Subject: Alto saxophone with its own stand

Hello,

We supply music schools and rental shops, and we want an alto saxophone of our own, sold with a folding stand. Pupils put the horn down twenty times a lesson, and most damage happens then. We expect to sell 3,000 sets a year. The set must leave the works for no more than 600 euros.

It must play from written low B-flat to high F-sharp (139 to 880 Hz sounding), each note within 20 cents before the player corrects it. One thumb key must give the upper octave over the whole range. The main finger keys should need no more than 3 N, any other key no more than 5 N. Closed keys must stay tight at 15 mbar in the tube.

It takes ordinary alto mouthpieces, with a 16 mm shank bore that has to grip over at least 25 mm of length. Pupils push them on carelessly, so the neck must take 80 N at its tip without bending for good. Our neck straps have a hook up to 6 mm thick. The bell pocket in our case takes a rim of 140 mm at most.

Children carry it: 2.8 kg at most on the strap, 3.3 kg with the stand. On the stand, without mouthpiece, it should be under 800 mm high, so that it fits below our shelves. It must not tip before 8 degrees in any direction. A pupil should lift the horn off with one hand, and the stand must fold and come apart without tools.

It will live with breath moisture and sweaty hands. Repairers must be able to change pads, corks and springs without unsoldering anything.

Our range is black outside with silver-coloured keys.

Kind regards,
Purchasing, school instruments

## Design

## What the brief loads and limits

- **Pitch.** A cone sounds at about c/2L, with L counted from its missing tip. For 139 Hz, L is about 1.24 m.
- **Air.** 15 mbar is 0.0015 N/mm². It pushes every closed pad off its hole.
- **Strap.** 2.8 kg with a threefold jerk gives 2.8 × 9.81 × 3 = 82 N.
- **Neck.** 80 N at the tip, on a thin bent tube.
- **Stand.** It carries 2.8 kg of horn, most of it high up, and has to forgive a knock.

## A metre of cone under an 800 mm shelf

From cork to rim the tube is about 980 mm long. The missing tip adds 11.9 mm bore / 0.056 taper = 213 mm, and the open end about 37 mm. That makes 1.23 m, or 345/(2 × 1.23) = 140 Hz.

The body is a straight cone, 456 mm long and 49 to 23.5 mm outside. A bow of 41.5 mm centre-line radius turns the tube back up into the bell.

| Question | Chosen | Alternative, and why it loses |
|---|---|---|
| Tube | folded | straight: leaning 31°, 980 × cos 31° = 840 mm, over 800 |
| Wall | 0.8 mm | 1.2 mm: 130,000 mm² × 0.4 × 8.5 mg = 440 g more, so about 2.9 kg against 2.8 |
| Tone hole rims | tube soldered in, 1 mm wall | pulled from the wall: stretching thins 0.8 mm further, just where the pad needs a flat rim |
| Finger stacks | eight keys on two rods, seven posts | own pivots: sixteen posts and sixteen screws |
| Key arms | flat outlines, brazed to shafts | one-piece castings: a wax tool for each of some 30 keys, too dear for the 600 euro aim |
| Octave | two small vents, chosen by the mechanism | one vent: no single place suits both the long and the short air columns |
| Stand grip | open forks, held by weight | a clamp: needs a second hand |

## Thirty keys, three kinds of hinge

There are 23 tone holes, 10 to 40 mm in bore, and two vents of 2.2 mm.

- **Rods.** Neighbouring keys turn on a common 2.95 mm steel rod inside tubes of 3 mm bore. Besides the two finger stacks, low C and E-flat share a rod, and low C-sharp has one.
- **Pivot screws.** Eleven keys have a 4.5 mm shaft between two ball posts.
- **See-saws.** Palm, long side and neck keys rock in fork posts. The thumb key and its rocker turn on shouldered screws.

Twenty-one keys have a needle spring wedged in a post. The levers in fork posts and the thumb key have flat springs. Both kinds can be changed without heat.

Some fingers close two or three pads. In each stack one linked pad (small C or auxiliary) is set to land 0.7° early, so that it certainly seals. Its cork, 13 mm from the hinge, takes up 13 × 0.0122 = 0.16 mm of its 1.5 mm. Regulating screws set the heights at which the auxiliary key holds G-sharp and closes bis, and at which low B holds low C-sharp.

G-sharp and low C-sharp are split keys. A light spring lifts the cup and a stronger lever holds it shut. Low C-sharp is the hardest to keep tight: air pushes with 0.0015 × π/4 × 33² = 1.28 N, against an estimated 1.45 N on the pad.

## One thumb, two vents

The thumb key lifts the middle of a rocker. One end carries the body vent's pad; the other works the neck key through a pin and ring. With the G key released, its finger holds the body pad down, so the neck vent opens. With G pressed the body pad is free and opens instead. The ring goes right round the neck, so the neck can be turned to suit the player.

## Joints that must not see a torch

Pads and corks don't survive soldering. Bow and bell are therefore soldered into one unit first, then bonded to the keyed body in a shouldered ring and screwed to a brace. The neck plugs in with a 24.5 × 20 mm tenon, the standard alto size, with 0.04 mm play and a hand screw.

## A stand that forgives

Two legs and a spine form a Y, with a prop to the third foot. The leg ends stand 2 × (12 + 173 sin 57°) = 314 mm apart and the prop reaches about 176 mm from their line. The horn leans 31°, which brings its weight between them.

The bell lies in a yoke under its rim. The lower end rests on two tips splayed to a 90° V, so it lifts out without wedging. The legs fold 57° on rivets; one knob releases prop and bow rest.

## Pieces, materials and processes at 3,000 a year

| Pieces | Material | Process, and what it asks |
|---|---|---|
| Body, bow, bell, throat, neck | brass C260, painted black | half shells pressed and welded; no undercuts, holes after forming |
| Flare | C260 | spun; round |
| Tone hole chimneys | C260 | tube coped to a saddle, rims levelled after soldering |
| Posts, rings, tenon | brass C360 | turned |
| Receiver, fork posts, strap ring, brace | cast brass CC754S | cast, then machined where they fit |
| Key arms | C260, nickel plated | laser cut from sheet, or bent wire |
| 25 cups | C260, nickel plated | drawn, in only eight sizes |
| Touches | CC754S, nickel plated | investment cast |
| Rods, pivot screws | stainless steel 303 | turned and threaded |
| Springs | spring steel | cut and bent with preload |
| Stand tubes, forks | steel S235, painted | sawn; strip folded |
| Hub, head | PA6 | moulded; the two hub shells share one tool |
| Caps, sleeves | natural rubber | pressed |

Pressing the body in halves gives it two seams, where a rolled cone has one. In return all the tubes share one process.

**Bought:** pads, roller pins, small screws, rivets, the neck screw and the knob.

## Order of assembly

1. Weld the shells; solder on chimneys, vents, posts and fittings.
2. Level the rims, drill posts in line, solder bow to bell, paint.
3. Braze and plate the keys; glue in pads, pearls and corks.
4. Wedge in the needles of the body keys, low B and E-flat, except those of G and the C-sharp lever, which would bar their key's way and follow it.
5. Mount the body keys from the inside out, bond on the bow, screw up the brace, then mount the low keys and wedge in the needles that low C-sharp, B-flat and C still lack.
6. Add the guards and set the screws.
7. Fit the neck.
8. Rivet the hub, add bow rest, prop, knob and head, and lay in the horn.

## Check against the brief

| Target | Verdict |
|---|---|
| 139 to 880 Hz | to be tested; about 140 Hz at the bottom by the sum above |
| Within 20 cents | missed by estimate: worst notes −26 and +37; a prototype must be played and voiced. Before that the tone holes must be worked out afresh, larger or nearer the mouthpiece for flat notes, smaller or further from it for sharp ones; cups and posts may have to move with them |
| One octave key | to be tested; one key opens the right vent by its layout, but whether every note jumps must be played |
| Main keys 3 N | to be tested; estimated 1 to 2.3 N |
| Other keys 5 N | missed on front F, about 5.4 N because it moves three other keys; the rest at most 4.5 N by estimate. Its own spring and those of B, small C and palm F must be set lighter until the touch takes 4.5 N, a sixth less; whether all four keys still spring back and palm F stays tight must then be tried |
| Tight at 15 mbar | to be tested, low C-sharp first; if it leaks, its lever's needle must be set harder |
| Mouthpiece | grip met: the cork is 16.1 to 16.5 mm, thicker than 16 mm over all its 32 mm, which leaves 32 − 25 = 7 mm for tuning. A cork 0.1 mm thinner all round would grip over 25.5 mm, and drawn out 1 mm to tune over only 24.5 mm, so the glued cork must be sanded no thinner than drawn. Push to be tested: the thicker cork pushes on harder, and whether, greased, it lets the mouthpiece on below the neck's 80 N must be tried |
| Neck, 80 N | to be tested; estimated to yield from 110 N |
| Strap hook 6 mm | met: 8.5 mm opening; whether the ring's solder and the thin wall take the 82 N jerk isn't shown and needs a pull test |
| Rim 140 mm | met: 126.6 mm over its wire |
| 2.8 and 3.3 kg | met: 2.5 and 2.9 kg |
| Under 800 mm | met: 695 mm |
| 8° before tipping | to be tested; estimated 11° toward the legs, the worst side |
| One-hand lift | to be tested; nothing clamps the horn, but the yoke's rubber-sleeved arms stand at only 58° to each other and may cling to the bell, as tan 29° = 0.55 is within rubber's usual friction on paint. They must be splayed wider, toward the bow rest's 90°; how rubber and paint wear at twenty landings a lesson must be tried too |
| Folds and comes apart without tools | met: the legs fold by hand, and the knob frees prop and bow rest |
| Moisture and sweat | to be tested; the spring steel needles are the likeliest to rust, and would then have to be of stainless wire |
| Repair without unsoldering | to be tested; wearing parts are glued, pressed or screwed, but the keys that face the bell are mounted before it, and taking them off may mean opening the bow's bond; if it does, a clamped ring must replace the bonded one |
| Black, silver-coloured keys | met: tubes painted black, keys nickel-plated |
| 3,000 a year | not shown; the processes suit it, but the hours of soldering, brazing and fitting per set must be set against the works' capacity |
| 600 euros | not costed; flat arms, eight cup sizes and the shared hub tool serve it, but pieces, tools and labour must be added up before release |

Weak spots remain. Small C and G-sharp open only about 4.2 and 3.9 mm, so those notes may sound stuffy; if they do, both keys must swing further. The low B needle works close to its limit, at an estimated 1,370 of 1,440 MPa; it must be made longer or thinner. The 23 soldered chimneys mean 69,000 joints a year to keep tight, so every tube must be leak-tested before it gets its keys.

Open points, not yet in the model that follows; all hold up its release:

- the retuned scale
- the springs that front F works against
- the low B needle
- the splay of the yoke

design.py (build123d, millimetres) builds the pieces and their assembly, and ends with product, the parts list, where each made piece names the folder of its shop programs. Part 1 of 3:

FILE: design.py
"""E-flat alto saxophone on its stand.

The instrument is laid out upright: z runs up the body from the bow joint, +x points to the bell.
A place on a tube is a length z along it, an angle round it (-90 is the player's right) and a height h above its wall.
"""
from collections import defaultdict
from functools import cache
from itertools import pairwise
from math import acos, asin, atan, atan2, cos, degrees, hypot, radians, sin, sqrt, tan

from build123d import *


def arc(r, turn):
    return r * radians(abs(turn)), turn


# Tubes
WALL, GAP, BUTT_GAP, ROOT_GAP = 0.8, 0.1, 0.4, 0.16  # GAP: on the diameter of a soldered seat; ROOT_GAP: in a weld
BODY_L, BODY_D, TOP_D = 456, 49, 23.5
TAPER = (BODY_D - TOP_D) / 2 / BODY_L
CONE = degrees(atan(TAPER))
BOW = [(10, 0), arc(41.5, -178), (27, 0)]  # legs of the centre line: length, turn
BOW_L = sum(length for length, _ in BOW)
BELL_L, BELL_TAPER, BELL_R = 126, 0.012, BODY_D / 2 + TAPER * BOW_L
THROAT, THROAT_R, THROAT_SLOPE = Pos(101.5, 0, 192) * Rot(0, 38, 0), 41, 26
FLARE_BEND, FLARE_SLOPE, RIM_WIRE = 32, 76, 2.5
NECK_Z, NECK_D, TIP_D, CORK_L, CORK_T, CORK_TAPER, FERRULE_L = 477, 24, 13.5, 32, 1.3, 1 / 80, 1.5
NECK = [(2, 0), arc(36, -62), arc(200, -10), (66, 0)]
NECK_L = sum(length for length, _ in NECK)
TENON_D, TENON_L, TENON_PLAY, COLLAR_L = 24.5, 20, 0.04, 5  # standard alto tenon
RECEIVER_D, RECEIVER_LAP, SLIT_W, SLIT_L = 27, 6, 1, 13
LUG_X, LUG_Z, LUG_T, LUG_W = 18, 11, 7, 4
RING_L, RING_T, RING_SHOULDER = 12, 1.5, 0.4
RIM, CHIMNEY_WALL, CHIMNEY_CROWN = 3, 1, 4  # chimneys are soldered in, not pulled from the wall
CHIMNEYS = {"High F-sharp": 12, "Palm F": 12, "High E": 12, "Palm E-flat": 12, "Palm D": 12, "Small C": 13, "B": 18, "Bis": 15, "Side C": 18, "A": 18, "Side B-flat": 18, "G": 20,
            "G-sharp": 20, "Auxiliary": 25, "F": 25, "Side F-sharp": 25, "E": 31, "D": 31, "Low E-flat": 25, "Low C": 36, "Low C-sharp": 35, "Low B": 42, "Low B-flat": 42}  # they tune the scale
COPE = {18: 11.5, 23: 14, 27: 15.5, 30: 16.5, 34: 19, 40: 21, 47: 23}  # cup: radius of its chimney's saddle
VENT_D, VENT_BORE, VENT_SHANK, VENT_H = 5.5, 2.2, 4, 2.5

# Keywork; the pieces of a key are silver-brazed by torch, and each key is trimmed to its end play between its own posts
SHAFT_D, ROD_BORE, ROD_D, PIVOT_BORE, PIVOT_D, PIVOT_L, END_PLAY = 4.5, 3, 2.95, 2, 1.95, 4, 0.04
THREAD, PITCH, SLOT_W, SLOT_DEPTH, HEAD_H = 2.5, 0.45, 1, 0.8, 1.5
RELIEF = (1.9, 0.8)
BALL_D, SHANK_D, WAIST_R, FOOT_D, FOOT_H = 6.5, 4, 1.5, 8, 1
TAPPED_FACE, PLAIN_FACE = (sqrt(BALL_D**2 - d**2) / 2 for d in (THREAD, ROD_BORE))
POST_SADDLE, UPPER_SADDLE, UPPER_FROM = 22, 16.5, 240
FORK_H, FORK_D, FORK_EAR, FORK_DEPTH, GUIDE_EAR, GUIDE_PLAY = 10, 8, 3, 4.7, 2, 0.5
CRADLES = {"Fork post": (7, 14.5, "Lever rod"), "Side fork post": (13, 18.5, "Side rod")}  # span, saddle, rod
ARM_T, SIDE_T, ARM_W, HUB_D, EYE_D, WIRE_D, WIRE_BEND, SOCKET_D, SOCKET_L = 3, 4, 3.5, 8, 7, 4, 1.5, 7, 8
BAR_D, BAR_AT, OVERTRAVEL, BIS_OUT = 5, 13, 0.7, 8  # OVERTRAVEL: degrees by which a linked pad lands first
SCREW_BAR_D, REGULATOR_D, REGULATOR_PITCH, REGULATOR_L, REGULATOR_OUT = 6, 3, 0.5, 11, 3.5
CUP_T, CUP_SKIRT, CUP_CORNER, CUP_SLOPE = 1, 4.2, 2, 7
PAD_T, PAD_OUT, PAD_SEAT = 3.5, 1.5, 0.35
BUMPER_D, BUMPER_T, LOST_MOTION, CORK_STRIP_L, FRONT_CORK_D = 4, 1.5, 0.08, 10, 6
STEM_D, STEM_H, HOLDER_T, PEARL_T, PEARL_SUNK = 5, 3.6, 1.8, 2, 1
TOUCH_T = 3
TOUCHES = {"Side touch": (27, 12, 4), "Palm touch": (22, 11, 5), "Wide table touch": (17, 30, 4)}
SPATULA_R, TABLE_TOUCH, ROLLER_D, ROLLER_L, ROLLER_PIN, ROLLER_PIN_L = 14, (15, 20), 5, 14, 2, 20
TABLE_Z, TABLE_ANGLE, TABLE_OUT, TABLE_MIDDLE, ROLLER_OFF, TAB = 267.5, 15, 52, 21.4, 3.4, (27, 28)  # out: from the bore's axis; TAB: across, out
NEEDLES = {"Needle spring": (1.1, 5, 29), "Light needle spring": (0.8, 7, 29), "Heavy needle spring": (1.5, 7, 40)}  # wire, depth under the hinge, reach
NEEDLE_SET, NEEDLE_GRIP, CATCH_T = 0.9, 0.015, 1.5
LEAVES = {"Palm spring": (0.25, 35, 8.25), "Side spring": (0.5, 37, 8.25), "Thumb spring": (0.4, 32, 9.6), "Neck spring": (0.2, 25, 5.45)}  # thickness, reach, drop
LEAF_W, LEAF_SCREW, LEAF_HOLE, LEAF_FROM, LEAF_BEND = 3.6, 7.5, 1.7, 5, 11
GUARD_T, GUARD_R, GUARD_LEG, GUARD_TAB, GUARD_FOOT, GUARD_FOOT_D = 1.5, 25, 6, 6.5, 5, 6.5
GUARD_END, GUARD_HOLE = 3.5, 2.9
STOP_D, STOP_L, BOSS_D, BOSS_H, FELT_D, FELT_T = 10, 7, 16, 4, 8, 4
OCTAVE_PIN_L, OCTAVE_RING_R, OCTAVE_WIRE, ROCKER_OFFSET, LEVER_PLAY = 22, 20.5, 3, 7.5, 0.12
SLEEVE_L = round(ROCKER_OFFSET + ARM_T / 2 - TAPPED_FACE, 2)
BRACE_AT, BRACE_D, BRACE_Y, BRACE_T, BRACE_EYE = (37, 197), 30, 17, 4, 6
STRAP_D, STRAP_WIRE, STRAP_PLATE, HOOK_BASE_H, HOOK_SCREW, CLOTHING_WIRE = 12, 3.5, (24, 16, 2), 4.5, 17, 5

# Stand
STAND, LEAN = Pos(142.3, 0, 2.4) * Rot(0, 7, 0), 38  # its place on the instrument; the lean of its spine on the floor
TUBE, TUBE_WALL, TUBE_CORNER, TUBE_END, HUB_R, HUB_WALL, HUB_GAP, HUB_BOSS, RIB = 14, 1.2, 1.5, 7, 28, 2.5, 0.3, 12, 2
HUB_T = TUBE / 2 + HUB_WALL
RIVET_D, RIVET_HEAD, SPINE_RIVET, LEG_RIVET = 4, (7, 2.4), 17, 12
LEG_SPREAD, SPINE_L, LEG_L, PROP_L = 57, 130, 180, 131
HEAD_AT, HEAD_L, HEAD_WALL, HEAD_SCREW, NUT_PLATE, NUT_T = 122, 38, 3.2, 9, (13, 9), 3
STRIP_T, STRIP_W, SLEEVE_T, CAP_L, CAP_T, PLUG_L, GRIP = 2.5, 10, 2, 14, 1.5, 8, 0.08
YOKE_Z, YOKE_BASE, YOKE_HALF, YOKE_SPLAY, YOKE_ARM = 5, 64, 25, 29, 63
REST_HALF, REST_RISE, REST_SPLAY, REST_ARM = 19, 18.7, 45, 15
HUB_Z = (HUB_T + PROP_L) * sin(radians(LEAN)) + TUBE / 2 * cos(radians(LEAN)) + CAP_T
SAX = Pos(132, 0, HUB_Z) * Rot(0, LEAN, 0) * STAND.inverse()
YOKE = THROAT * Pos(YOKE_BASE, 0, YOKE_Z) * Rot(0, 0, 90) * Rot(-90, 0, 0)  # z points to the bell
HEAD = STAND * Pos(0, 0, HEAD_AT)

UP, DOWN = (Align.CENTER, Align.CENTER, Align.MIN), (Align.CENTER, Align.CENTER, Align.MAX)
CUT, FLIP = Mode.SUBTRACT, Rot(180, 0, 0)


# ---------------------------------------------------------------- places on the tubes
def walk(place, legs, s):
    """The section at length s of a centre line."""
    for k, (length, turn) in enumerate(legs):
        step = s if k == len(legs) - 1 else min(s, length)
        r = length / radians(turn) if turn else 0
        place = place * (Pos(r, 0, 0) * Rot(0, turn * step / length, 0) * Pos(-r, 0, 0) if turn else Pos(0, 0, step))
        s -= step
    return place


def radius(z):
    return BODY_D / 2 - TAPER * z


def bow(s):
    return walk(Rot(0, 180, 0), BOW, s), radius(-s)


def bell(s):
    return bow(BOW_L)[0] * Pos(0, 0, s), BELL_R + BELL_TAPER * s


def neck(s):
    """A steep cone, then a slim one under the cork."""
    steep = (NECK_D - TIP_D - CORK_TAPER * NECK_L) * max(1 - s / (NECK_L - CORK_L - FERRULE_L), 0)
    return walk(Pos(0, 0, NECK_Z), NECK, s), (TIP_D + CORK_TAPER * (NECK_L - s) + steep) / 2


def skin(tube, s, angle):
    """On the wall of the bow, bell or neck, z pointing out."""
    place, r = tube(s)
    return place * Rot(0, 0, angle) * Pos(r, 0, 0) * Rot(0, 90 + degrees(atan(tube(s + 1)[1] - r)), 0)


def line(angle, h, z=0):
    """A hinge line that runs along the body at height h, x pointing out."""
    return Rot(0, 0, angle) * Pos(BODY_D / 2, 0, 0) * Rot(0, -CONE, 0) * Pos(h, 0, z)


def wall(angle, z):
    return line(angle, 0, z) * Rot(0, 90, 0)


def at(place, x=0, y=0, z=0):
    return (place * Pos(x, y, z)).position


def way(place, x=0, y=0, z=1):
    return at(place, x, y, z) - place.position


def local(place, point):
    return (place.inverse() * Pos(point)).position


def sections(tube, length, past=0, step=7):
    count = round(length / step)
    return [tube((length + 2 * past) * k / count - past) for k in range(count + 1)]


def bell_sections(past=0):
    """A straight cone, then circles between two outlines that sweep into the throat of the flare and on past it."""
    (top, r), outlines = bell(BELL_L), []
    for side in (-1, 1):
        ways = [way(top, side * BELL_TAPER), way(THROAT, side * tan(radians(THROAT_SLOPE)))]
        outlines.append(Edge.make_spline([at(top, side * r), at(THROAT, side * THROAT_R)], ways))
    rows = [bell(s) for s in [-past] * bool(past) + [BELL_L * k / 18 for k in range(19)]]
    for k in range(1, 11):
        a, b = (outline @ min(k / 8, 1) + (outline % 1) * outline.length * max(k / 8 - 1, 0) for outline in outlines)
        rows.append((Location(Plane((a + b) / 2, b - a, (b - a).cross(Vector(0, 1, 0)))), (b - a).length / 2))
    return rows


def flare_point(slope, out=0):
    """Radius and height on the flare's outside; out is measured away from the bore."""
    a, start = radians(slope), radians(THROAT_SLOPE)
    return THROAT_R + FLARE_BEND * cos(start) - (FLARE_BEND - out) * cos(a), (FLARE_BEND - out) * sin(a) - FLARE_BEND * sin(start)


def roof(cup, d, turn, out=0):
    """On the conical top of a cup, y running down the slope."""
    return cup * Rot(0, 0, turn) * Pos(0, 0, CUP_SKIRT + d / 2 * tan(radians(CUP_SLOPE))) * Rot(-CUP_SLOPE, 0, 0) * Pos(0, out, 0)


def run(seat, start, end, lift=ARM_W / 2):
    """The stretch of an arm that lies on a seat, or under it if lift is negative."""
    return [at(seat, 0, start, lift), at(seat, 0, end, lift)]


# ---------------------------------------------------------------- tubes
HOLES = defaultdict(list)  # tube: [(place, diameter)]


def punches(tube):
    return [place * Pos(0, 0, 2) * Solid.make_cylinder(d / 2, 4 + 0.35 * d, Plane.YX) for place, d in HOLES[tube]]


SHELLS = {  # sections of each tube; past: how far they run on beyond its ends
    "Body": lambda past=-BUTT_GAP: [(Pos(0, 0, z), radius(z)) for z in (-past, BODY_L + past)],
    "Bow": lambda past=-BUTT_GAP: sections(bow, BOW_L, past),
    "Bell": bell_sections,
    "Throat": bell_sections,
    "Neck": lambda past=0: sections(neck, NECK_L, past, 4),
}
BELL_SEAM = 19  # the section at which the throat is welded on


def make_shell(tube, side):
    """Half of a cone; side -1 is the player's right. Body, bell and neck are pressed in halves like the bow."""
    rows, outlines, seam = SHELLS[tube](), [], side * ROOT_GAP / 2
    for place, r in rows:
        with BuildLine() as half:
            for q, end in ((r, 1), (r - WALL, -1)):
                ThreePointArc((end * q, seam), (0, side * q), (-end * q, seam))
                Line((-end * q, seam), (-end * (2 * r - WALL - q), seam))
        outlines.append(place * half.wire())
    with BuildPart() as shell:
        add(Solid.make_loft(outlines))
        if tube in ("Bell", "Throat"):
            split(bisect_by=Plane(THROAT), keep=Keep.BOTTOM)
            keep, up = (Keep.BOTTOM, -1) if tube == "Bell" else (Keep.TOP, 1)
            split(bisect_by=Plane(rows[BELL_SEAM][0]).offset(up * ROOT_GAP / 2), keep=keep)
        if HOLES[tube]:
            add(punches(tube), mode=CUT)
    return shell.part


def make_flare():
    with BuildPart() as flare:
        with BuildSketch(Plane.XZ):
            with Locations((THROAT_R + FLARE_BEND * cos(radians(THROAT_SLOPE)), -FLARE_BEND * sin(radians(THROAT_SLOPE)))):
                Circle(FLARE_BEND + WALL)
                Circle(FLARE_BEND, mode=CUT)
            Polygon((0, 0), (THROAT_R + 5, 0), flare_point(FLARE_SLOPE, 5), flare_point(FLARE_SLOPE, -5), (0, 30), align=None, mode=Mode.INTERSECT)
        revolve(axis=Axis.Z)
    return flare.part


def make_hoop(r, d, gap):
    with BuildPart() as hoop:
        with BuildSketch(Plane.XZ.rotated((0, 0, gap / 2))), Locations((r, 0)):
            Circle(d / 2)
        revolve(axis=Axis.Z, revolution_arc=360 - gap)
    return hoop.part


def turned(points):
    """Revolves corners (r, z); a third number is the radius of the arc that leads there, negative if it is convex."""
    with BuildPart() as part:
        with BuildSketch(Plane.XZ):
            with BuildLine():
                for a, b in pairwise(points + points[:1]):
                    RadiusArc(a[:2], b[:2], b[2]) if len(b) == 3 else Line(a[:2], b)
            make_face()
        revolve(axis=Axis.Z)
    return part.part


def saddled(points, r):
    """A turned piece whose foot is hollowed to a tube that runs along x."""
    with BuildPart() as part:
        add(turned(points))
        with Locations(Pos(0, 0, -r) * Rot(0, 90, 0)):
            Cylinder(r, 2 * r, mode=CUT)
    return part.part


def ring_profile(low, high):
    """A band with a bead at each edge; low and high are the radii of the tubes under its ends."""
    half, out = RING_L / 2, max(low, high) + RING_T
    return [(low + GAP / 2, -half), (out, -half), (out + 0.5, 0.5 - half), (out + 0.5, 2 - half), (out, 3 - half), (out, half - 3),
            (out + 0.5, half - 2), (out + 0.5, half - 0.5), (out, half), (high + GAP / 2, half)]


SEAT_R, CORK_R = (BODY_D + GAP) / 2, [neck(NECK_L - FERRULE_L - s)[1] for s in (CORK_L, 0)]
PROFILES = {
    "Body ring": ring_profile(radius(-RING_L / 2), radius(0)) + [(r, side * RING_SHOULDER / 2) for r, side in ((SEAT_R, 1), (BODY_D / 2 - WALL, 1), (BODY_D / 2 - WALL, -1), (SEAT_R, -1))],
    "Bell ring": ring_profile(BELL_R - BELL_TAPER * RING_L / 2, BELL_R + BELL_TAPER * RING_L / 2),
    "Tenon": [(NECK_D / 2 - WALL, 0), ((TENON_D - TENON_PLAY) / 2, 0), ((TENON_D - TENON_PLAY) / 2, TENON_L), (RECEIVER_D / 2, TENON_L),
              (RECEIVER_D / 2, TENON_L + COLLAR_L - 1.5), (RECEIVER_D / 2 - 1, TENON_L + COLLAR_L), ((NECK_D + GAP) / 2, TENON_L + COLLAR_L),
              ((NECK_D + GAP) / 2, NECK_Z - BODY_L), (NECK_D / 2 - WALL, NECK_Z - BODY_L)],
    "Receiver": [(radius(BODY_L - RECEIVER_LAP) + GAP / 2, -RECEIVER_LAP), (RECEIVER_D / 2, -RECEIVER_LAP), (RECEIVER_D / 2, TENON_L),
                 (TENON_D / 2, TENON_L), (TENON_D / 2, 0), ((TOP_D + GAP) / 2, 0)],
    "Ferrule": [((TIP_D + GAP) / 2, 0), (TIP_D / 2 + 1, 0), (TIP_D / 2 + 1, FERRULE_L), ((TIP_D + GAP) / 2, FERRULE_L)],
    "Neck cork": [(CORK_R[0], 0), (CORK_R[0] + CORK_T, 0), (CORK_R[1] + CORK_T, CORK_L), (CORK_R[1], CORK_L)],  # standard alto mouthpiece seat, 16.1 to 16.5
    "Octave vent": [(VENT_BORE / 2, -3), (VENT_SHANK / 2, -3), (VENT_SHANK / 2, 0), (VENT_D / 2, 0), (VENT_D / 2, VENT_H - 0.8), (VENT_D / 2 - 0.8, VENT_H), (VENT_BORE / 2, VENT_H)],
    "Thumb rest": [(0, -0.7), (4, -0.7), (4, 6), (8, 10), (8, 12), (7, 13), (0, 13)],
    "Hook base": [(2, -1.5), (7.5, -1.5), (7.5, HOOK_BASE_H), (2, HOOK_BASE_H)],
    "Guard flange": [((CLOTHING_WIRE + GAP) / 2, -0.8), (5.5, -0.8), (5.5, 1), (3.5, 3), (3.5, 6), ((CLOTHING_WIRE + GAP) / 2, 6)],
    "Guard foot": [(THREAD / 2, 0), (GUARD_FOOT_D / 2, 0), (GUARD_FOOT_D / 2, GUARD_FOOT), (THREAD / 2, GUARD_FOOT)],
    "Stop boss": [(STOP_D / 2, 0), (BOSS_D / 2, 0), (BOSS_D / 2, BOSS_H - 1), (BOSS_D / 2 - 1, BOSS_H), (STOP_D / 2, BOSS_H)],
    "Roller": [(ROLLER_PIN / 2 + 0.05, 0), (ROLLER_D / 2 - 0.5, 0), (ROLLER_D / 2, 0.5), (ROLLER_D / 2, ROLLER_L - 0.5), (ROLLER_D / 2 - 0.5, ROLLER_L), (ROLLER_PIN / 2 + 0.05, ROLLER_L)],
}
SADDLES = {"Thumb rest": 15, "Hook base": 22.5, "Guard flange": 23}


def make_turned(name):
    return saddled(PROFILES[name], SADDLES[name]) if name in SADDLES else turned(PROFILES[name])


def receiver_body(profile):
    with BuildPart() as receiver:
        with BuildSketch(Plane.XY.offset(LUG_Z - LUG_T / 2)):
            with Locations((LUG_X - 2, 0)):
                RectangleRounded(12, 2 * LUG_W + SLIT_W, 1.5)
            Circle(RECEIVER_D / 2 - 0.5, mode=CUT)
        extrude(amount=LUG_T)
        add(turned(profile))
    return receiver.part


def make_receiver():
    """A slit socket; the neck screw draws its lugs together."""
    with BuildPart() as receiver:
        add(receiver_body(PROFILES["Receiver"]))
        with Locations((LUG_X, 0, TENON_L)):
            Box(LUG_X, SLIT_W, SLIT_L, align=DOWN, mode=CUT)
        for d, turn in ((4, -90), (4.3, 90)):
            with Locations(Pos(LUG_X, 0, LUG_Z) * Rot(turn, 0, 0)):
                Cylinder(d / 2, 2 * LUG_W, align=UP, mode=CUT)
    return receiver.part


def make_tube(d, bore, length):
    with BuildPart() as tube:
        Cylinder(d / 2, length, align=UP)
        if bore:
            Hole(bore / 2)
    return tube.part


def make_chimney(d, cope):
    """The rim lies at z = 0; the saddle runs along x."""
    with BuildPart() as chimney:
        Cylinder(d / 2, CHIMNEY_CROWN + cope, align=DOWN)
        Hole(d / 2 - CHIMNEY_WALL)
        with Locations(Pos(0, 0, -CHIMNEY_CROWN - cope) * Rot(0, 90, 0)):
            Cylinder(cope, 2 * d, mode=CUT)
    return chimney.part


def brace_lug():
    """On the seam of the bell that faces the body, y pointing out of it."""
    a, b = (at(place, -r) for place, r in bell_sections()[22:24])
    return Location(Plane((a + b) / 2, b - a, (0, -1, 0)))


def brace_form():
    """A ring, flat at the back, with two feet for the body and a boss for the bell."""
    (x, z), eye = BRACE_AT, at(brace_lug(), y=BRACE_EYE)
    with BuildPart() as brace:
        with BuildSketch(Plane.XZ.offset(-BRACE_Y)):
            for foot in ((10, z + 11), (10, z - 11), (eye.X, eye.Z)):
                add(stroke([(x, z), foot], 5))
            with Locations((x, z)):
                Circle(BRACE_D / 2)
                Circle(BRACE_D / 2 - BRACE_T, mode=CUT)
        extrude(amount=BRACE_T)
        with BuildSketch(Plane.XZ.offset(-BRACE_Y)), Locations((15, z + 10), (15, z - 10)):
            RectangleRounded(11, 9, 1)
        extrude(amount=2 * BRACE_T)
        with Locations(Pos(eye + (0, ARM_T / 2, 0)) * Rot(-90, 0, 0)):
            Cylinder(4, BRACE_Y - ARM_T / 2, align=UP)
        Cone(BODY_D / 2, TOP_D / 2, BODY_L, align=UP, mode=CUT)
    return brace.part


def make_brace():
    with BuildPart() as brace:
        add(brace_form())
        with Locations(brace_lug() * Pos(0, BRACE_EYE)):
            Hole(3 / 2)
    return brace.part

def make_neck_brace():
    """A rib under the bend of the neck."""
    under = lambda s, out=0: (at(skin(neck, s, 180), z=out).X, at(skin(neck, s, 180), z=out).Z)
    with BuildPart() as brace:
        with BuildSketch():
            with BuildLine():
                for s, end in pairwise((13, 27, 41, 59, 77)):
                    ThreePointArc(under(s), under((s + end) / 2), under(end))
                ThreePointArc(under(77), under(75.5, 1.6), under(72, 2.5))
                Line(under(72, 2.5), under(43, 4))
                ThreePointArc(under(43, 4), under(30, 4), under(18, 2.5))
                ThreePointArc(under(18, 2.5), under(14.5, 1.6), under(13))
            make_face()
        extrude(amount=ARM_T / 2, both=True)
    return brace.part

def strip(points, t, w, bend):
    """A bent strip; points are its middle line in x and z."""
    with BuildPart() as part:
        with BuildSketch(Plane.XZ):
            with BuildLine():
                FilletPolyline(*points, radius=bend + t / 2)
            trace(line_width=t)
        extrude(amount=w / 2, both=True)
    return part.part


HOOK = dict(points=[(24, 1), (-6, 1), (-6, 17), (2, 25)], t=2, w=15, bend=8)  # thumb hook


def make_thumb_hook():
    """Swivels on its screw to suit the thumb."""
    with BuildPart() as hook:
        add(strip(**HOOK))
        with Locations((HOOK_SCREW, 0, 0)):
            Hole(4.3 / 2, 2 * HOOK["t"])
    return hook.part


def make_strap_ring(r):
    """Cast in one with an oval plate that lies on a tube of radius r."""
    length, width, t = STRAP_PLATE
    with BuildPart() as ring:
        with BuildSketch(Plane.YZ), Locations((0, -r)):
            Circle(r + t)
            Circle(r, mode=CUT)
        extrude(amount=length, both=True)
        with BuildSketch():
            SlotOverall(length, width)
        extrude(amount=r / 2, both=True, mode=Mode.INTERSECT)
        with Locations(Pos(0, 0, (STRAP_D + STRAP_WIRE) / 2 + 0.5) * Rot(0, 90, 0)):
            Torus(STRAP_D / 2, STRAP_WIRE / 2)
    return ring.part


# ---------------------------------------------------------------- posts, pivots and springs
def post_profile(h):
    ball, shank = BALL_D / 2, SHANK_D / 2
    a = acos((shank + WAIST_R) / (ball + WAIST_R))
    return [(0, -0.6), (FOOT_D / 2, -0.6), (FOOT_D / 2, FOOT_H), (shank, FOOT_H + 2.5), (shank, h - (ball + WAIST_R) * sin(a)),
            (ball * cos(a), h - ball * sin(a), WAIST_R), (ball, h, -ball), (0, h + ball, -ball)]


def make_post(h, hole, needles, saddle, turn=0):
    with BuildPart() as post:
        add(saddled(post_profile(h), saddle))
        for d, depth in [(hole, 0)] + [(NEEDLES[name][0] - NEEDLE_GRIP, NEEDLES[name][1]) for name in needles]:
            with Locations(Pos(0, 0, h - depth) * Rot(0, 0, turn) * Rot(0, 90, 0)):
                Cylinder(d / 2, BALL_D + 1, mode=CUT)
    return post.part


def fork_outline(span, ear, top, saddle):
    """A U that stands across a tube."""
    half, floor = span / 2 + ear, FORK_H - FORK_DEPTH
    foot = max(half - 2.5, 4)
    with BuildSketch() as outline:
        Polygon((foot, -2), (foot, 1), (half, floor - 1), (half, top), (0, top), (0, -2), align=None)
        mirror(about=Plane.YZ)
        with Locations((0, floor + top)):
            Rectangle(span, 2 * top, mode=CUT)
        with Locations((0, -saddle)):
            Circle(saddle, mode=CUT)
    return outline.sketch


def fork_form(span, saddle, stock=0):
    with BuildPart() as form:
        extrude(Plane.XZ * fork_outline(span - 2 * stock, FORK_EAR + stock, FORK_H + FORK_D / 2, saddle), FORK_D / 2, both=True)
        with BuildSketch(Plane.YZ):
            SlotCenterToCenter(2 * FORK_H, FORK_D, 90)
        extrude(amount=2 * span, both=True, mode=Mode.INTERSECT)
    return form.part


def make_fork_post(span, saddle):
    """Carries the hinge tube of a lever between its ears; the far ear is tapped."""
    with BuildPart() as post:
        add(fork_form(span, saddle))
        for d, turn in ((THREAD, -90), (ROD_BORE, 90)):
            with Locations(Pos(0, 0, FORK_H) * Rot(0, turn, 0)):
                Cylinder(d / 2, 2 * span, align=UP, mode=CUT)
    return post.part


def make_guide(span, top, saddle):
    """Keeps a long lever from being bent aside."""
    with BuildPart() as guide:
        with BuildSketch() as outline:
            add(fork_outline(span, GUIDE_EAR, top, saddle))
            fillet(outline.vertices().group_by(Axis.Y)[-1], 0.8)
        extrude(amount=ARM_T / 2, both=True)
    return guide.part


SCREWS = {  # diameter and length of each step, from the slotted end down
    "Pivot screw": [(SHAFT_D, HEAD_H), RELIEF, (THREAD, 4.7), (PIVOT_D, PIVOT_L)],
    "Stop screw": [(STOP_D, STOP_L)],
    "Regulating screw": [(REGULATOR_D, REGULATOR_L)],
    **{rod: [(ROD_D, span + FORK_EAR), RELIEF, (THREAD, 2.4)] for span, _, rod in CRADLES.values()},
    "Lever screw": [(SHAFT_D, HEAD_H), (ROD_D, SLEEVE_L), RELIEF, (THREAD, 3)],
}


def make_screw(name):
    with BuildPart() as screw:
        z = 0
        for d, length in SCREWS[name]:
            with Locations((0, 0, z)):
                Cylinder(d / 2, length, align=DOWN)
            z -= length
        Box(2 * STOP_D, SLOT_W, SLOT_DEPTH, align=DOWN, mode=CUT)
    return screw.part


def make_shaft(length):
    with BuildPart() as shaft:
        Cylinder(SHAFT_D / 2, length, align=UP)
        with Locations(FLIP, Pos(0, 0, length)):
            Cylinder(PIVOT_BORE / 2, PIVOT_L + 0.5, align=DOWN, mode=CUT)
    return shaft.part


def wire(points, d, bend):
    with BuildPart() as part:
        with BuildLine() as path:
            FilletPolyline(*points, radius=bend)
        with BuildSketch(Plane(points[0], z_dir=Vector(points[1]) - Vector(points[0]))):
            Circle(d / 2)
        sweep(path=path.wire())
    return part.part


NEEDLE_BEND, NEEDLE_FLAT = 40, 0.5


def needle_line(name):
    """Straight in its post, then set aside to its catch."""
    d, _, reach = NEEDLES[name]
    return [(0, 0, -SHANK_D / 2 - 1.2 * d - NEEDLE_FLAT), (0, 0, 4), (0, NEEDLE_SET * (reach - 2.5) / (reach - 4), reach + 1.5)]


def make_needle(name):
    """Its butt is hammered flat and wedges in the post."""
    d, (butt, *line) = NEEDLES[name][0], needle_line(name)
    with BuildPart() as needle:
        for z, w, t in ((butt[2] + NEEDLE_FLAT, 1.96 * d, 0.4 * d), (-SHANK_D / 2, d, d)):
            with BuildSketch(Plane.XY.offset(z)):
                Ellipse(w / 2, t / 2)
        loft()
        extrude(needle.faces().sort_by(Axis.Z)[0], NEEDLE_FLAT)
        add(wire([(0, 0, -SHANK_D / 2), *line], d, NEEDLE_BEND))
    return needle.part


def make_catch():
    """The needle spring lies in the notch of the finger."""
    face = NEEDLE_SET + 0.02 + NEEDLES["Light needle spring"][0] / 2
    with BuildPart() as catch:
        with BuildSketch():
            Circle(EYE_D / 2)
            Polygon((0, EYE_D / 2), (0, face), (-8, face), (-8.4, face - 0.4), (-9, face - 0.4), (-9, face + 1.6), align=None)
            Circle((SHAFT_D + GAP) / 2, mode=CUT)
        extrude(amount=CATCH_T / 2, both=True)
    return catch.part


def leaf_line(name):
    t, reach, drop = LEAVES[name]
    return [(LEAF_FROM, -t / 2), (LEAF_BEND, -t / 2), (reach, t / 2 - drop)]


def make_leaf(name):
    t = LEAVES[name][0]
    with BuildPart() as leaf:
        add(strip(leaf_line(name), t, LEAF_W, 5 * t))
        with Locations((LEAF_SCREW, 0, 0)):
            Hole(LEAF_HOLE / 2, 1)
    return leaf.part


# ---------------------------------------------------------------- pieces of a key
ARMS, WIRES, GUARDS = {}, {}, {}


def stroke(points, w):
    """A round-ended band along a line."""
    with BuildSketch() as band:
        if len(points) == 2:
            a, b = map(Vector, points)
            with Locations((a + b) / 2):
                SlotCenterToCenter((b - a).length, w, degrees(atan2((b - a).Y, (b - a).X)))
        else:
            with BuildLine():
                FilletPolyline(*points, radius=0.6 * w)
                offset(amount=w / 2)
            make_face()
    return band.sketch


def make_arm(name):
    strokes, eyes, taps, t = ARMS[name]
    with BuildPart() as arm:
        with BuildSketch():
            for points in strokes:
                add(stroke(points, ARM_W))
            for centre, hole, outer in eyes:
                with Locations(centre):
                    Circle(outer / 2)
                    Circle(hole / 2, mode=CUT)
        extrude(amount=t / 2, both=True)
        for place in taps:
            with Locations(place):
                Cylinder(1.6 / 2, ARM_W + 1, align=UP, mode=CUT)
    return arm.part


def make_wire_arm(name):
    points, d = WIRES[name]
    return wire(points, d, WIRE_BEND * d)


SOCKET = [(0, -SOCKET_D / 2), (SOCKET_D / 2, 0, -SOCKET_D / 2), (SOCKET_D / 2, SOCKET_L), (0, SOCKET_L)]


def make_socket(d):
    """Goes round a shaft, which runs along x, and takes the end of a wire arm."""
    with BuildPart() as socket:
        add(turned(SOCKET))
        Cylinder((d + GAP) / 2, SOCKET_L, align=UP, mode=CUT)
        with Locations(Rot(0, 90, 0)):
            Hole((SHAFT_D + GAP) / 2)
    return socket.part


def make_screw_bar(length, levels):
    with BuildPart() as bar:
        Cylinder(SCREW_BAR_D / 2, length, align=UP)
        with Locations(*[Pos(0, 0, z) * Rot(0, 90, 0) for z in levels]):
            Hole(REGULATOR_D / 2)
    return bar.part


def make_cork_strip():
    with BuildPart() as cork:
        Box(ARM_T, CORK_STRIP_L, BUMPER_T, align=UP)
    return cork.part


def cup_form(d, inset=0, below=0):
    """The outside of a cup, or with inset its inside."""
    r, slope = d / 2 - inset, tan(radians(CUP_SLOPE))
    top = CUP_SKIRT + d / 2 * slope - inset * hypot(1, slope)
    with BuildPart() as form:
        with BuildSketch(Plane.XZ) as section:
            Polygon((0, -below), (r, -below), (r, top - r * slope), (0, top), align=None)
            fillet(section.vertices().group_by(Axis.X)[-1].sort_by(Axis.Y)[-1], CUP_CORNER - inset)
        revolve(axis=Axis.Z)
    return form.part


def make_cup(d):
    with BuildPart() as cup:
        add(cup_form(d))
        add(cup_form(d, CUP_T), mode=CUT)
    return cup.part


def make_pad(d):
    """Leather over felt, drawn with the bed of shellac on which it is floated level in its cup. The larger ones have a resonator."""
    with BuildPart() as pad:
        with Locations((0, 0, PAD_OUT)):
            add(cup_form(d, CUP_T + GAP / 2, PAD_OUT))
        chamfer(pad.edges().filter_by(GeomType.CIRCLE).sort_by(Axis.Z)[0], 0.4)
        if d > 20:
            add(turned([(0, -1), (d / 5, 0, -d), (0, 0)]))
    return pad.part


def holder_profile(d):
    r, top = d / 2 + 0.8, STEM_H + HOLDER_T
    return [(0, 0), (STEM_D / 2, 0), (STEM_D / 2, STEM_H), (r - 0.6, STEM_H), (r, STEM_H + 0.6), (r, top), ((d + GAP) / 2, top), ((d + GAP) / 2, top - PEARL_SUNK), (0, top - PEARL_SUNK)]


def make_pearl_holder(d):
    return turned(holder_profile(d))


def pearl_profile(d):
    return [(0, 0), (d / 2, 0), (d / 2, PEARL_T - 0.6), (d / 2 - 0.6, PEARL_T), (0, PEARL_T)]


def make_pearl(d):
    return turned(pearl_profile(d))


def make_touch(name):
    with BuildPart() as touch:
        with BuildSketch():
            RectangleRounded(*TOUCHES[name])
        extrude(amount=TOUCH_T)
        fillet(touch.edges().group_by(Axis.Z)[-1], TOUCH_T - 0.8)
    return touch.part


def spatula_form(name):
    with BuildPart() as form:
        with BuildSketch():
            if name == "Table touch":
                with Locations(((TABLE_TOUCH[0] - ROLLER_D) / 2, 0)):
                    RectangleRounded(*TABLE_TOUCH, 1.5)
            else:
                Circle(SPATULA_R)
        extrude(amount=TOUCH_T + 1)
        fillet(form.edges().group_by(Axis.Z)[-1], 1.2)
        split(bisect_by=Plane.YZ.offset(-ROLLER_D / 2))
        Box(ROLLER_D + 0.6, ROLLER_L + 0.6, 10, mode=CUT)
    return form.part


def make_spatula(name):
    """A plate or half a disc, with a roller in its straight edge."""
    with BuildPart() as spatula:
        add(spatula_form(name))
        with Locations(Pos(0, 0, 2) * Rot(90, 0, 0)):
            Hole(ROLLER_PIN / 2)
    return spatula.part


def guard_plate(name):
    """A crescent with two windows over each cup, and a band to each leg."""
    lobes, legs = GUARDS[name]
    with BuildSketch() as crescent:
        with Locations((0, -14)):
            Circle(GUARD_R)
        with Locations((0, -54)):
            Circle(45, mode=CUT)
        split(bisect_by=Plane.ZX.offset(-15))
        Circle(BOSS_D / 2 + 2)
        for side in (-1, 1):
            with Locations((side * 15, -3.5)):
                SlotOverall(11, 5, -side * 55, mode=CUT)
        Circle(STOP_D / 2 + 0.3, mode=CUT)
    with BuildSketch() as plate:
        for place in lobes:
            add(place * crescent.sketch)
        for place, points, roots in legs:
            for root in roots:
                add(stroke([root, at(place, points[0][0] - 2)], GUARD_LEG - 2))
            with Locations(place * Pos(points[0][0] - 1, 0)):
                RectangleRounded(7, GUARD_LEG, 1)
    return plate.sketch


def make_guard(name):
    with BuildPart() as guard:
        extrude(guard_plate(name), GUARD_T)
        for place, points, _ in GUARDS[name][1]:
            add(place * strip(points, GUARD_T, GUARD_LEG, GUARD_T))
            (x0, z0), (x1, z1) = points[-2:]
            tab = Plane((x1, 0, z1), (x1 - x0, 0, z1 - z0), (z0 - z1, 0, x1 - x0))
            with Locations(place * Location(tab) * Pos(-GUARD_END, 0, 0)):
                Cylinder(GUARD_HOLE / 2, 2 * GUARD_T, mode=CUT)
    return guard.part


# ---------------------------------------------------------------- standard parts
def make_pan_screw(d, length, head, high):
    with BuildPart() as screw:
        Cylinder(head / 2, high, align=UP)
        fillet(screw.edges().sort_by(Axis.Z)[-1], high / 2)
        Cylinder(d / 2, length, align=DOWN)
    return screw.part


def make_neck_screw():
    with BuildPart() as screw:
        Cylinder(2, 10, align=DOWN)
        Cylinder(3.5, 9, align=UP)
        with BuildSketch(Plane.XZ), Locations((0, 12)):
            SlotOverall(18, 8)
        extrude(amount=1.2, both=True)
    return screw.part


def make_rivet(grip):
    d, high = RIVET_HEAD
    dome = (d**2 / 4 + high**2) / (2 * high)
    return turned([(0, -grip - high), (d / 2, -grip, -dome), (RIVET_D / 2, -grip), (RIVET_D / 2, 0), (d / 2, 0), (0, high, -dome)])


KNOB_STUD = 30


def make_knob():
    with BuildPart() as knob:
        Cylinder(15, 10, align=UP)
        fillet(knob.edges().sort_by(Axis.Z)[-1], 2)
        Cylinder(3, KNOB_STUD, align=DOWN)
    return knob.part


# ---------------------------------------------------------------- stand
RIVETS = [(SPINE_RIVET, 0), (-LEG_RIVET, -LEG_RIVET), (-LEG_RIVET, LEG_RIVET)]


def hub_form():
    with BuildPart() as form:
        with BuildSketch(Plane.XY.offset(HUB_GAP)):
            Circle(HUB_R)
        extrude(amount=HUB_T - HUB_GAP, taper=2)
        fillet(form.edges().sort_by(Axis.Z)[-1], 5)
        with BuildSketch(Plane.XY.offset(HUB_T)):
            RectangleRounded(*[TUBE + 0.3 + 2 * RIB] * 2, RIB + 1)
            RectangleRounded(TUBE + 0.3, TUBE + 0.3, 1, mode=CUT)
            Rectangle(STRIP_W + 0.3, 2 * TUBE, mode=CUT)
        extrude(amount=RIB)
    return form.part


def make_hub():
    """One of two like shells, riveted over spine and legs. A leg swings in a window whose ends stop it; the ribs key the prop or the bow rest."""
    with BuildPart() as hub:
        add(hub_form())
        with BuildPart(mode=CUT) as room:
            with BuildSketch():
                Circle(HUB_R - HUB_WALL)
            extrude(amount=TUBE / 2, taper=2)
            fillet(room.edges().sort_by(Axis.Z)[-1], 5 - HUB_WALL)
        for (x, y), angles in zip(RIVETS, ([0], [180, 180 + LEG_SPREAD], [180, 180 - LEG_SPREAD])):
            for angle in angles:
                with BuildSketch(), Locations(Pos(x, y) * Rot(0, 0, angle)):
                    Rectangle(HUB_R, TUBE + 0.2, align=(Align.MIN, Align.CENTER))
                extrude(amount=TUBE / 2, taper=1, mode=CUT)
        with BuildSketch(Plane.XY.offset(TUBE / 2)):
            Circle(HUB_BOSS / 2)
        extrude(amount=-TUBE / 2, taper=1)
        with BuildSketch():
            Circle(6.6 / 2)
        extrude(amount=HUB_T, taper=1, mode=CUT)
        with Locations(*RIVETS):
            Hole((RIVET_D + GAP) / 2)
    return hub.part


def make_stand_tube(length, riveted=True, screw=None):
    with BuildPart() as tube:
        with BuildSketch():
            RectangleRounded(TUBE, TUBE, TUBE_CORNER)
            RectangleRounded(TUBE - 2 * TUBE_WALL, TUBE - 2 * TUBE_WALL, TUBE_CORNER - TUBE_WALL, mode=CUT)
        extrude(amount=length)
        if riveted:
            with Locations(Pos(0, 0, TUBE_END) * Rot(0, 90, 0)):
                Hole((RIVET_D + GAP) / 2)
        if screw:
            with Locations(Pos(0, 0, screw) * Rot(-90, 0, 0)):
                Cylinder(2.3 / 2, TUBE, align=UP, mode=CUT)
    return tube.part


PLUG = (TUBE - 2 * TUBE_WALL - GAP, 0.5)  # side, corner


def make_plug():
    """A square nut, silver-brazed on all four faces in the prop."""
    with BuildPart() as plug:
        with BuildSketch():
            RectangleRounded(PLUG[0], *PLUG)
            Circle(6 / 2, mode=CUT)
        extrude(amount=PLUG_L)
    return plug.part


HEAD_FACE = HEAD.inverse() * YOKE * Pos(0, 0, -STRIP_T / 2)


def head_form(inset=0):
    with BuildPart() as form:
        with BuildSketch():
            RectangleRounded(*[TUBE + 0.45 + 2 * (HEAD_WALL - inset)] * 2, HEAD_WALL + 1 - inset)
        extrude(amount=HEAD_L - inset, taper=0.6)
        split(bisect_by=Plane(HEAD_FACE).offset(-inset or STRIP_T), keep=Keep.BOTTOM)
        if not inset:
            with Locations(HEAD_FACE):
                Box(3 * TUBE, STRIP_W + 0.2, STRIP_T + 1, align=UP, mode=CUT)
            with Locations(HEAD_FACE * Pos(0, -TUBE, 0)):
                Box(3 * TUBE, 2 * TUBE, STRIP_T + 1, align=UP, mode=CUT)
    return form.part


def make_head():
    """A cap on the spine, with a sloping face and a ledge for the yoke. The yoke doesn't tilt."""
    with BuildPart() as head:
        add(head_form())
        add(head_form(HEAD_WALL), mode=CUT)
        with Locations(HEAD_FACE):
            Cylinder(4.5 / 2, HEAD_WALL + 0.1, align=DOWN, mode=CUT)
        with Locations(Pos(0, 0, HEAD_SCREW) * Rot(-90, 0, 0)):
            Cylinder(3.2 / 2, TUBE, align=UP, mode=CUT)
    return head.part


def make_nut_plate():
    """The walls of the head keep it from turning."""
    with BuildPart() as plate:
        with BuildSketch():
            RectangleRounded(*NUT_PLATE, 1)
            Circle(4 / 2, mode=CUT)
        extrude(amount=NUT_T)
    return plate.part


def fork_line(half, splay, arm, rise=0):
    side = [(half, 0), *[(half, rise)] * bool(rise), (half + arm * sin(radians(splay)), rise + arm * cos(radians(splay)))]
    return [(-x, z) for x, z in side[::-1]] + side


FORKS = {"Yoke": (fork_line(YOKE_HALF, YOKE_SPLAY, YOKE_ARM), 4.5), "Bow rest": (fork_line(REST_HALF, REST_SPLAY, REST_ARM, REST_RISE), 6.6)}


def make_fork(name):
    points, hole = FORKS[name]
    with BuildPart() as fork:
        add(strip(points, STRIP_T, STRIP_W, STRIP_T))
        Hole(hole / 2, STRIP_T)
    return fork.part


SLEEVE_TIP = 5


def sleeve_form(length):
    with BuildPart() as form:
        with BuildSketch(Plane.YZ) as side:
            with Locations((0, SLEEVE_TIP)):
                Rectangle(STRIP_W + 2 * SLEEVE_T, length + SLEEVE_TIP, align=(Align.CENTER, Align.MAX))
            fillet(side.vertices().group_by(Axis.Y)[-1], SLEEVE_TIP + 1)
        extrude(amount=STRIP_T / 2 + SLEEVE_T, both=True)
        fillet(form.edges().filter_by(Axis.X, reverse=True).filter_by(lambda edge: edge.center().Z > -length + 1), SLEEVE_T)
    return form.part


def make_sleeve(length):
    with BuildPart() as sleeve:
        add(sleeve_form(length))
        Box(STRIP_T - GRIP, STRIP_W - GRIP, length, align=DOWN, mode=CUT)
    return sleeve.part


def cap_form():
    with BuildPart() as form:
        with BuildSketch(Plane.XY.offset(CAP_T)):
            RectangleRounded(TUBE + 2 * CAP_T, TUBE + 2 * CAP_T, TUBE_CORNER + CAP_T)
        extrude(amount=-CAP_L)
        fillet(form.edges().group_by(Axis.Z)[-1], CAP_T)
    return form.part


def make_cap():
    with BuildPart() as cap:
        add(cap_form())
        with BuildSketch():
            RectangleRounded(TUBE - GRIP, TUBE - GRIP, TUBE_CORNER)
        extrude(amount=-CAP_L, mode=CUT)
    return cap.part


# ---------------------------------------------------------------- how the pieces go together
PIECES, MAKERS, PLACES = {}, {}, defaultdict(list)
JOINS, JOINTS, STOPS, FOLLOWERS, SPRINGS, BODIES = [], [], [], [], [], {"frame": []}
BRASSES = "brass C260", "brass C360", "brass CC754S"
LACQUER, TURNED_LACQUER, CAST_LACQUER = (dict(material=brass, finish="black paint") for brass in BRASSES)
PLATED, TURNED_PLATED, CAST_PLATED = (dict(material=brass, finish="nickel") for brass in BRASSES)
STAINLESS, SPRING = dict(material="stainless steel 303", finish="stainless steel"), dict(material="spring steel", finish="blackened steel", flexible=True)


def piece(name, maker, *sizes, **entry):
    PIECES[name] = entry if "bought" in entry else dict(folder=name.lower().replace(" ", "_").replace("-", "_"), **entry)
    MAKERS[name] = maker, sizes
    return name


@cache
def make(name):
    maker, sizes = MAKERS[name]
    return maker(*sizes)


def thread(male, start, end, d=THREAD, pitch=PITCH):
    return [{"male": male, "d": d, "pitch": pitch, "from": start, "to": end}]


def world(point):
    return [round(v, 3) for v in at(SAX, *point)]


def heading(direction):
    return [round(v, 5) for v in way(SAX, *Vector(direction).normalized())]


def spring_between(copy, start, end):
    SPRINGS.append({"copy": copy, "from": start, "to": end})

class Group:
    """Pieces that are put together aside. Steps go by rank, so that soldering comes before anything that heat would spoil."""

    def __init__(self, name):
        self.name, self.steps, self.copies = name, [], []

    def fit(self, name, place, to=(), how="solder", out=None, travel=15, rank=None):
        PLACES[name].append(place)
        copy = f"{name}-{len(PLACES[name])}"
        JOINS.extend([copy, other, how] for other in ([to] if isinstance(to, str) else to))
        self.copies.append(copy)
        self.step(copy, way(place) if out is None else out, travel, (5 if how == "glue" else 3) if rank is None else rank)
        return copy

    def bumper(self, seat, arm, side=1):
        """A cork disc that stands on the seat, glued under the arm (side 1) or on top of it."""
        return self.fit(piece("Bumper", make_tube, BUMPER_D, 0, BUMPER_T, material="cork", finish="cork"), seat, arm, "glue", way(seat) * -side, 3)

    def cork(self, seat, arm):
        """A cork strip that lies on the seat, glued under the arm."""
        return self.fit(piece("Cork strip", make_cork_strip, material="cork", finish="cork"), seat, arm, "glue", -way(seat), 3)

    def step(self, what, out, travel, rank, **more):
        """out is the way that it comes from, or a list of moves from its place outward."""
        route = {"path": [[round(v, 3) for v in way(SAX, *move)] for move in out]} if isinstance(out, list) else {"from": heading(out), "travel": round(travel)}
        self.steps.append((rank, {"put": [what], **route, **more}))

    def take(self, group, out, travel=60, rank=3, **more):
        self.steps.append((rank, group))
        self.step("@" + group.name, out, travel, rank, **more)

    def order(self):
        steps = [{"group": step.name, "steps": step.order()} if isinstance(step, Group) else step for _, step in sorted(self.steps, key=lambda s: s[0])]
        first = next(k for k, step in enumerate(steps) if "put" in step)
        steps[first] = {"put": steps[first]["put"]}
        return steps


def shells(group, tube):
    """Two halves, welded along both seams."""
    look = dict(LACQUER, inside="brass") if tube == "Throat" else LACQUER
    left = group.fit(piece(f"{tube} left", make_shell, tube, 1, **look), Pos(), rank=0)
    return group.fit(piece(f"{tube} right", make_shell, tube, -1, **look), Pos(), left, "weld", (0, -1, 0), 50, 0), left

def fitting(group, name, place, to, look=TURNED_LACQUER, **how):
    return group.fit(piece(name, make_turned, name, **look), place, to, **how)


horn, body_group, bow_group, bell_group, throat_group, neck_group = map(Group, ("saxophone", "body", "bow", "bell", "throat", "neck"))
GROUPS = {"Body": body_group, "Bow": bow_group, "Bell": bell_group, "Throat": throat_group, "Neck": neck_group}
HALVES, POSTS = {tube: shells(group, tube) for tube, group in GROUPS.items()}, {}
BODY_LEFT = HALVES["Body"][1]


def under(tube, place, r=0.1):
    """The half of a tube that lies under a place, or both if a seam is within r."""
    return [half for half, side in zip(HALVES[tube], (-1, 1)) if side * place.position.Y > -r]


def vent(tube, place):
    HOLES[tube].append((place, VENT_SHANK + GAP))
    return place * Pos(0, 0, VENT_H), fitting(GROUPS[tube], "Octave vent", place, under(tube, place), rank=1), 11


def post(angle, h, z, tapped=True, heavy=False, base=0, to=None):
    """A ball post on the hinge line, drilled in line with its mates after soldering; heavy: for a heavy needle; base: the height of what it stands on."""
    high, upper = round(h - base, 1), z > UPPER_FROM and not base
    name = f"{'upper ' * upper}{'spring ' * heavy}{'rod ' * (not tapped)}post {high:.0f}".capitalize()
    needles = [needle for needle in NEEDLES if ("Heavy" in needle) == heavy and not base]
    threads = dict(threads=thread(False, [-TAPPED_FACE, 0, high], [TAPPED_FACE, 0, high])) if tapped else {}
    piece(name, make_post, high, THREAD if tapped else ROD_BORE, needles, UPPER_SADDLE if z > UPPER_FROM else POST_SADDLE, **TURNED_LACQUER, **threads)
    tube, place = "Bow" if z < 0 else "Body", wall(angle, z) * Pos(0, 0, h - high)
    POSTS[angle, h, z] = GROUPS[tube].fit(name, place, to or under(tube, place))
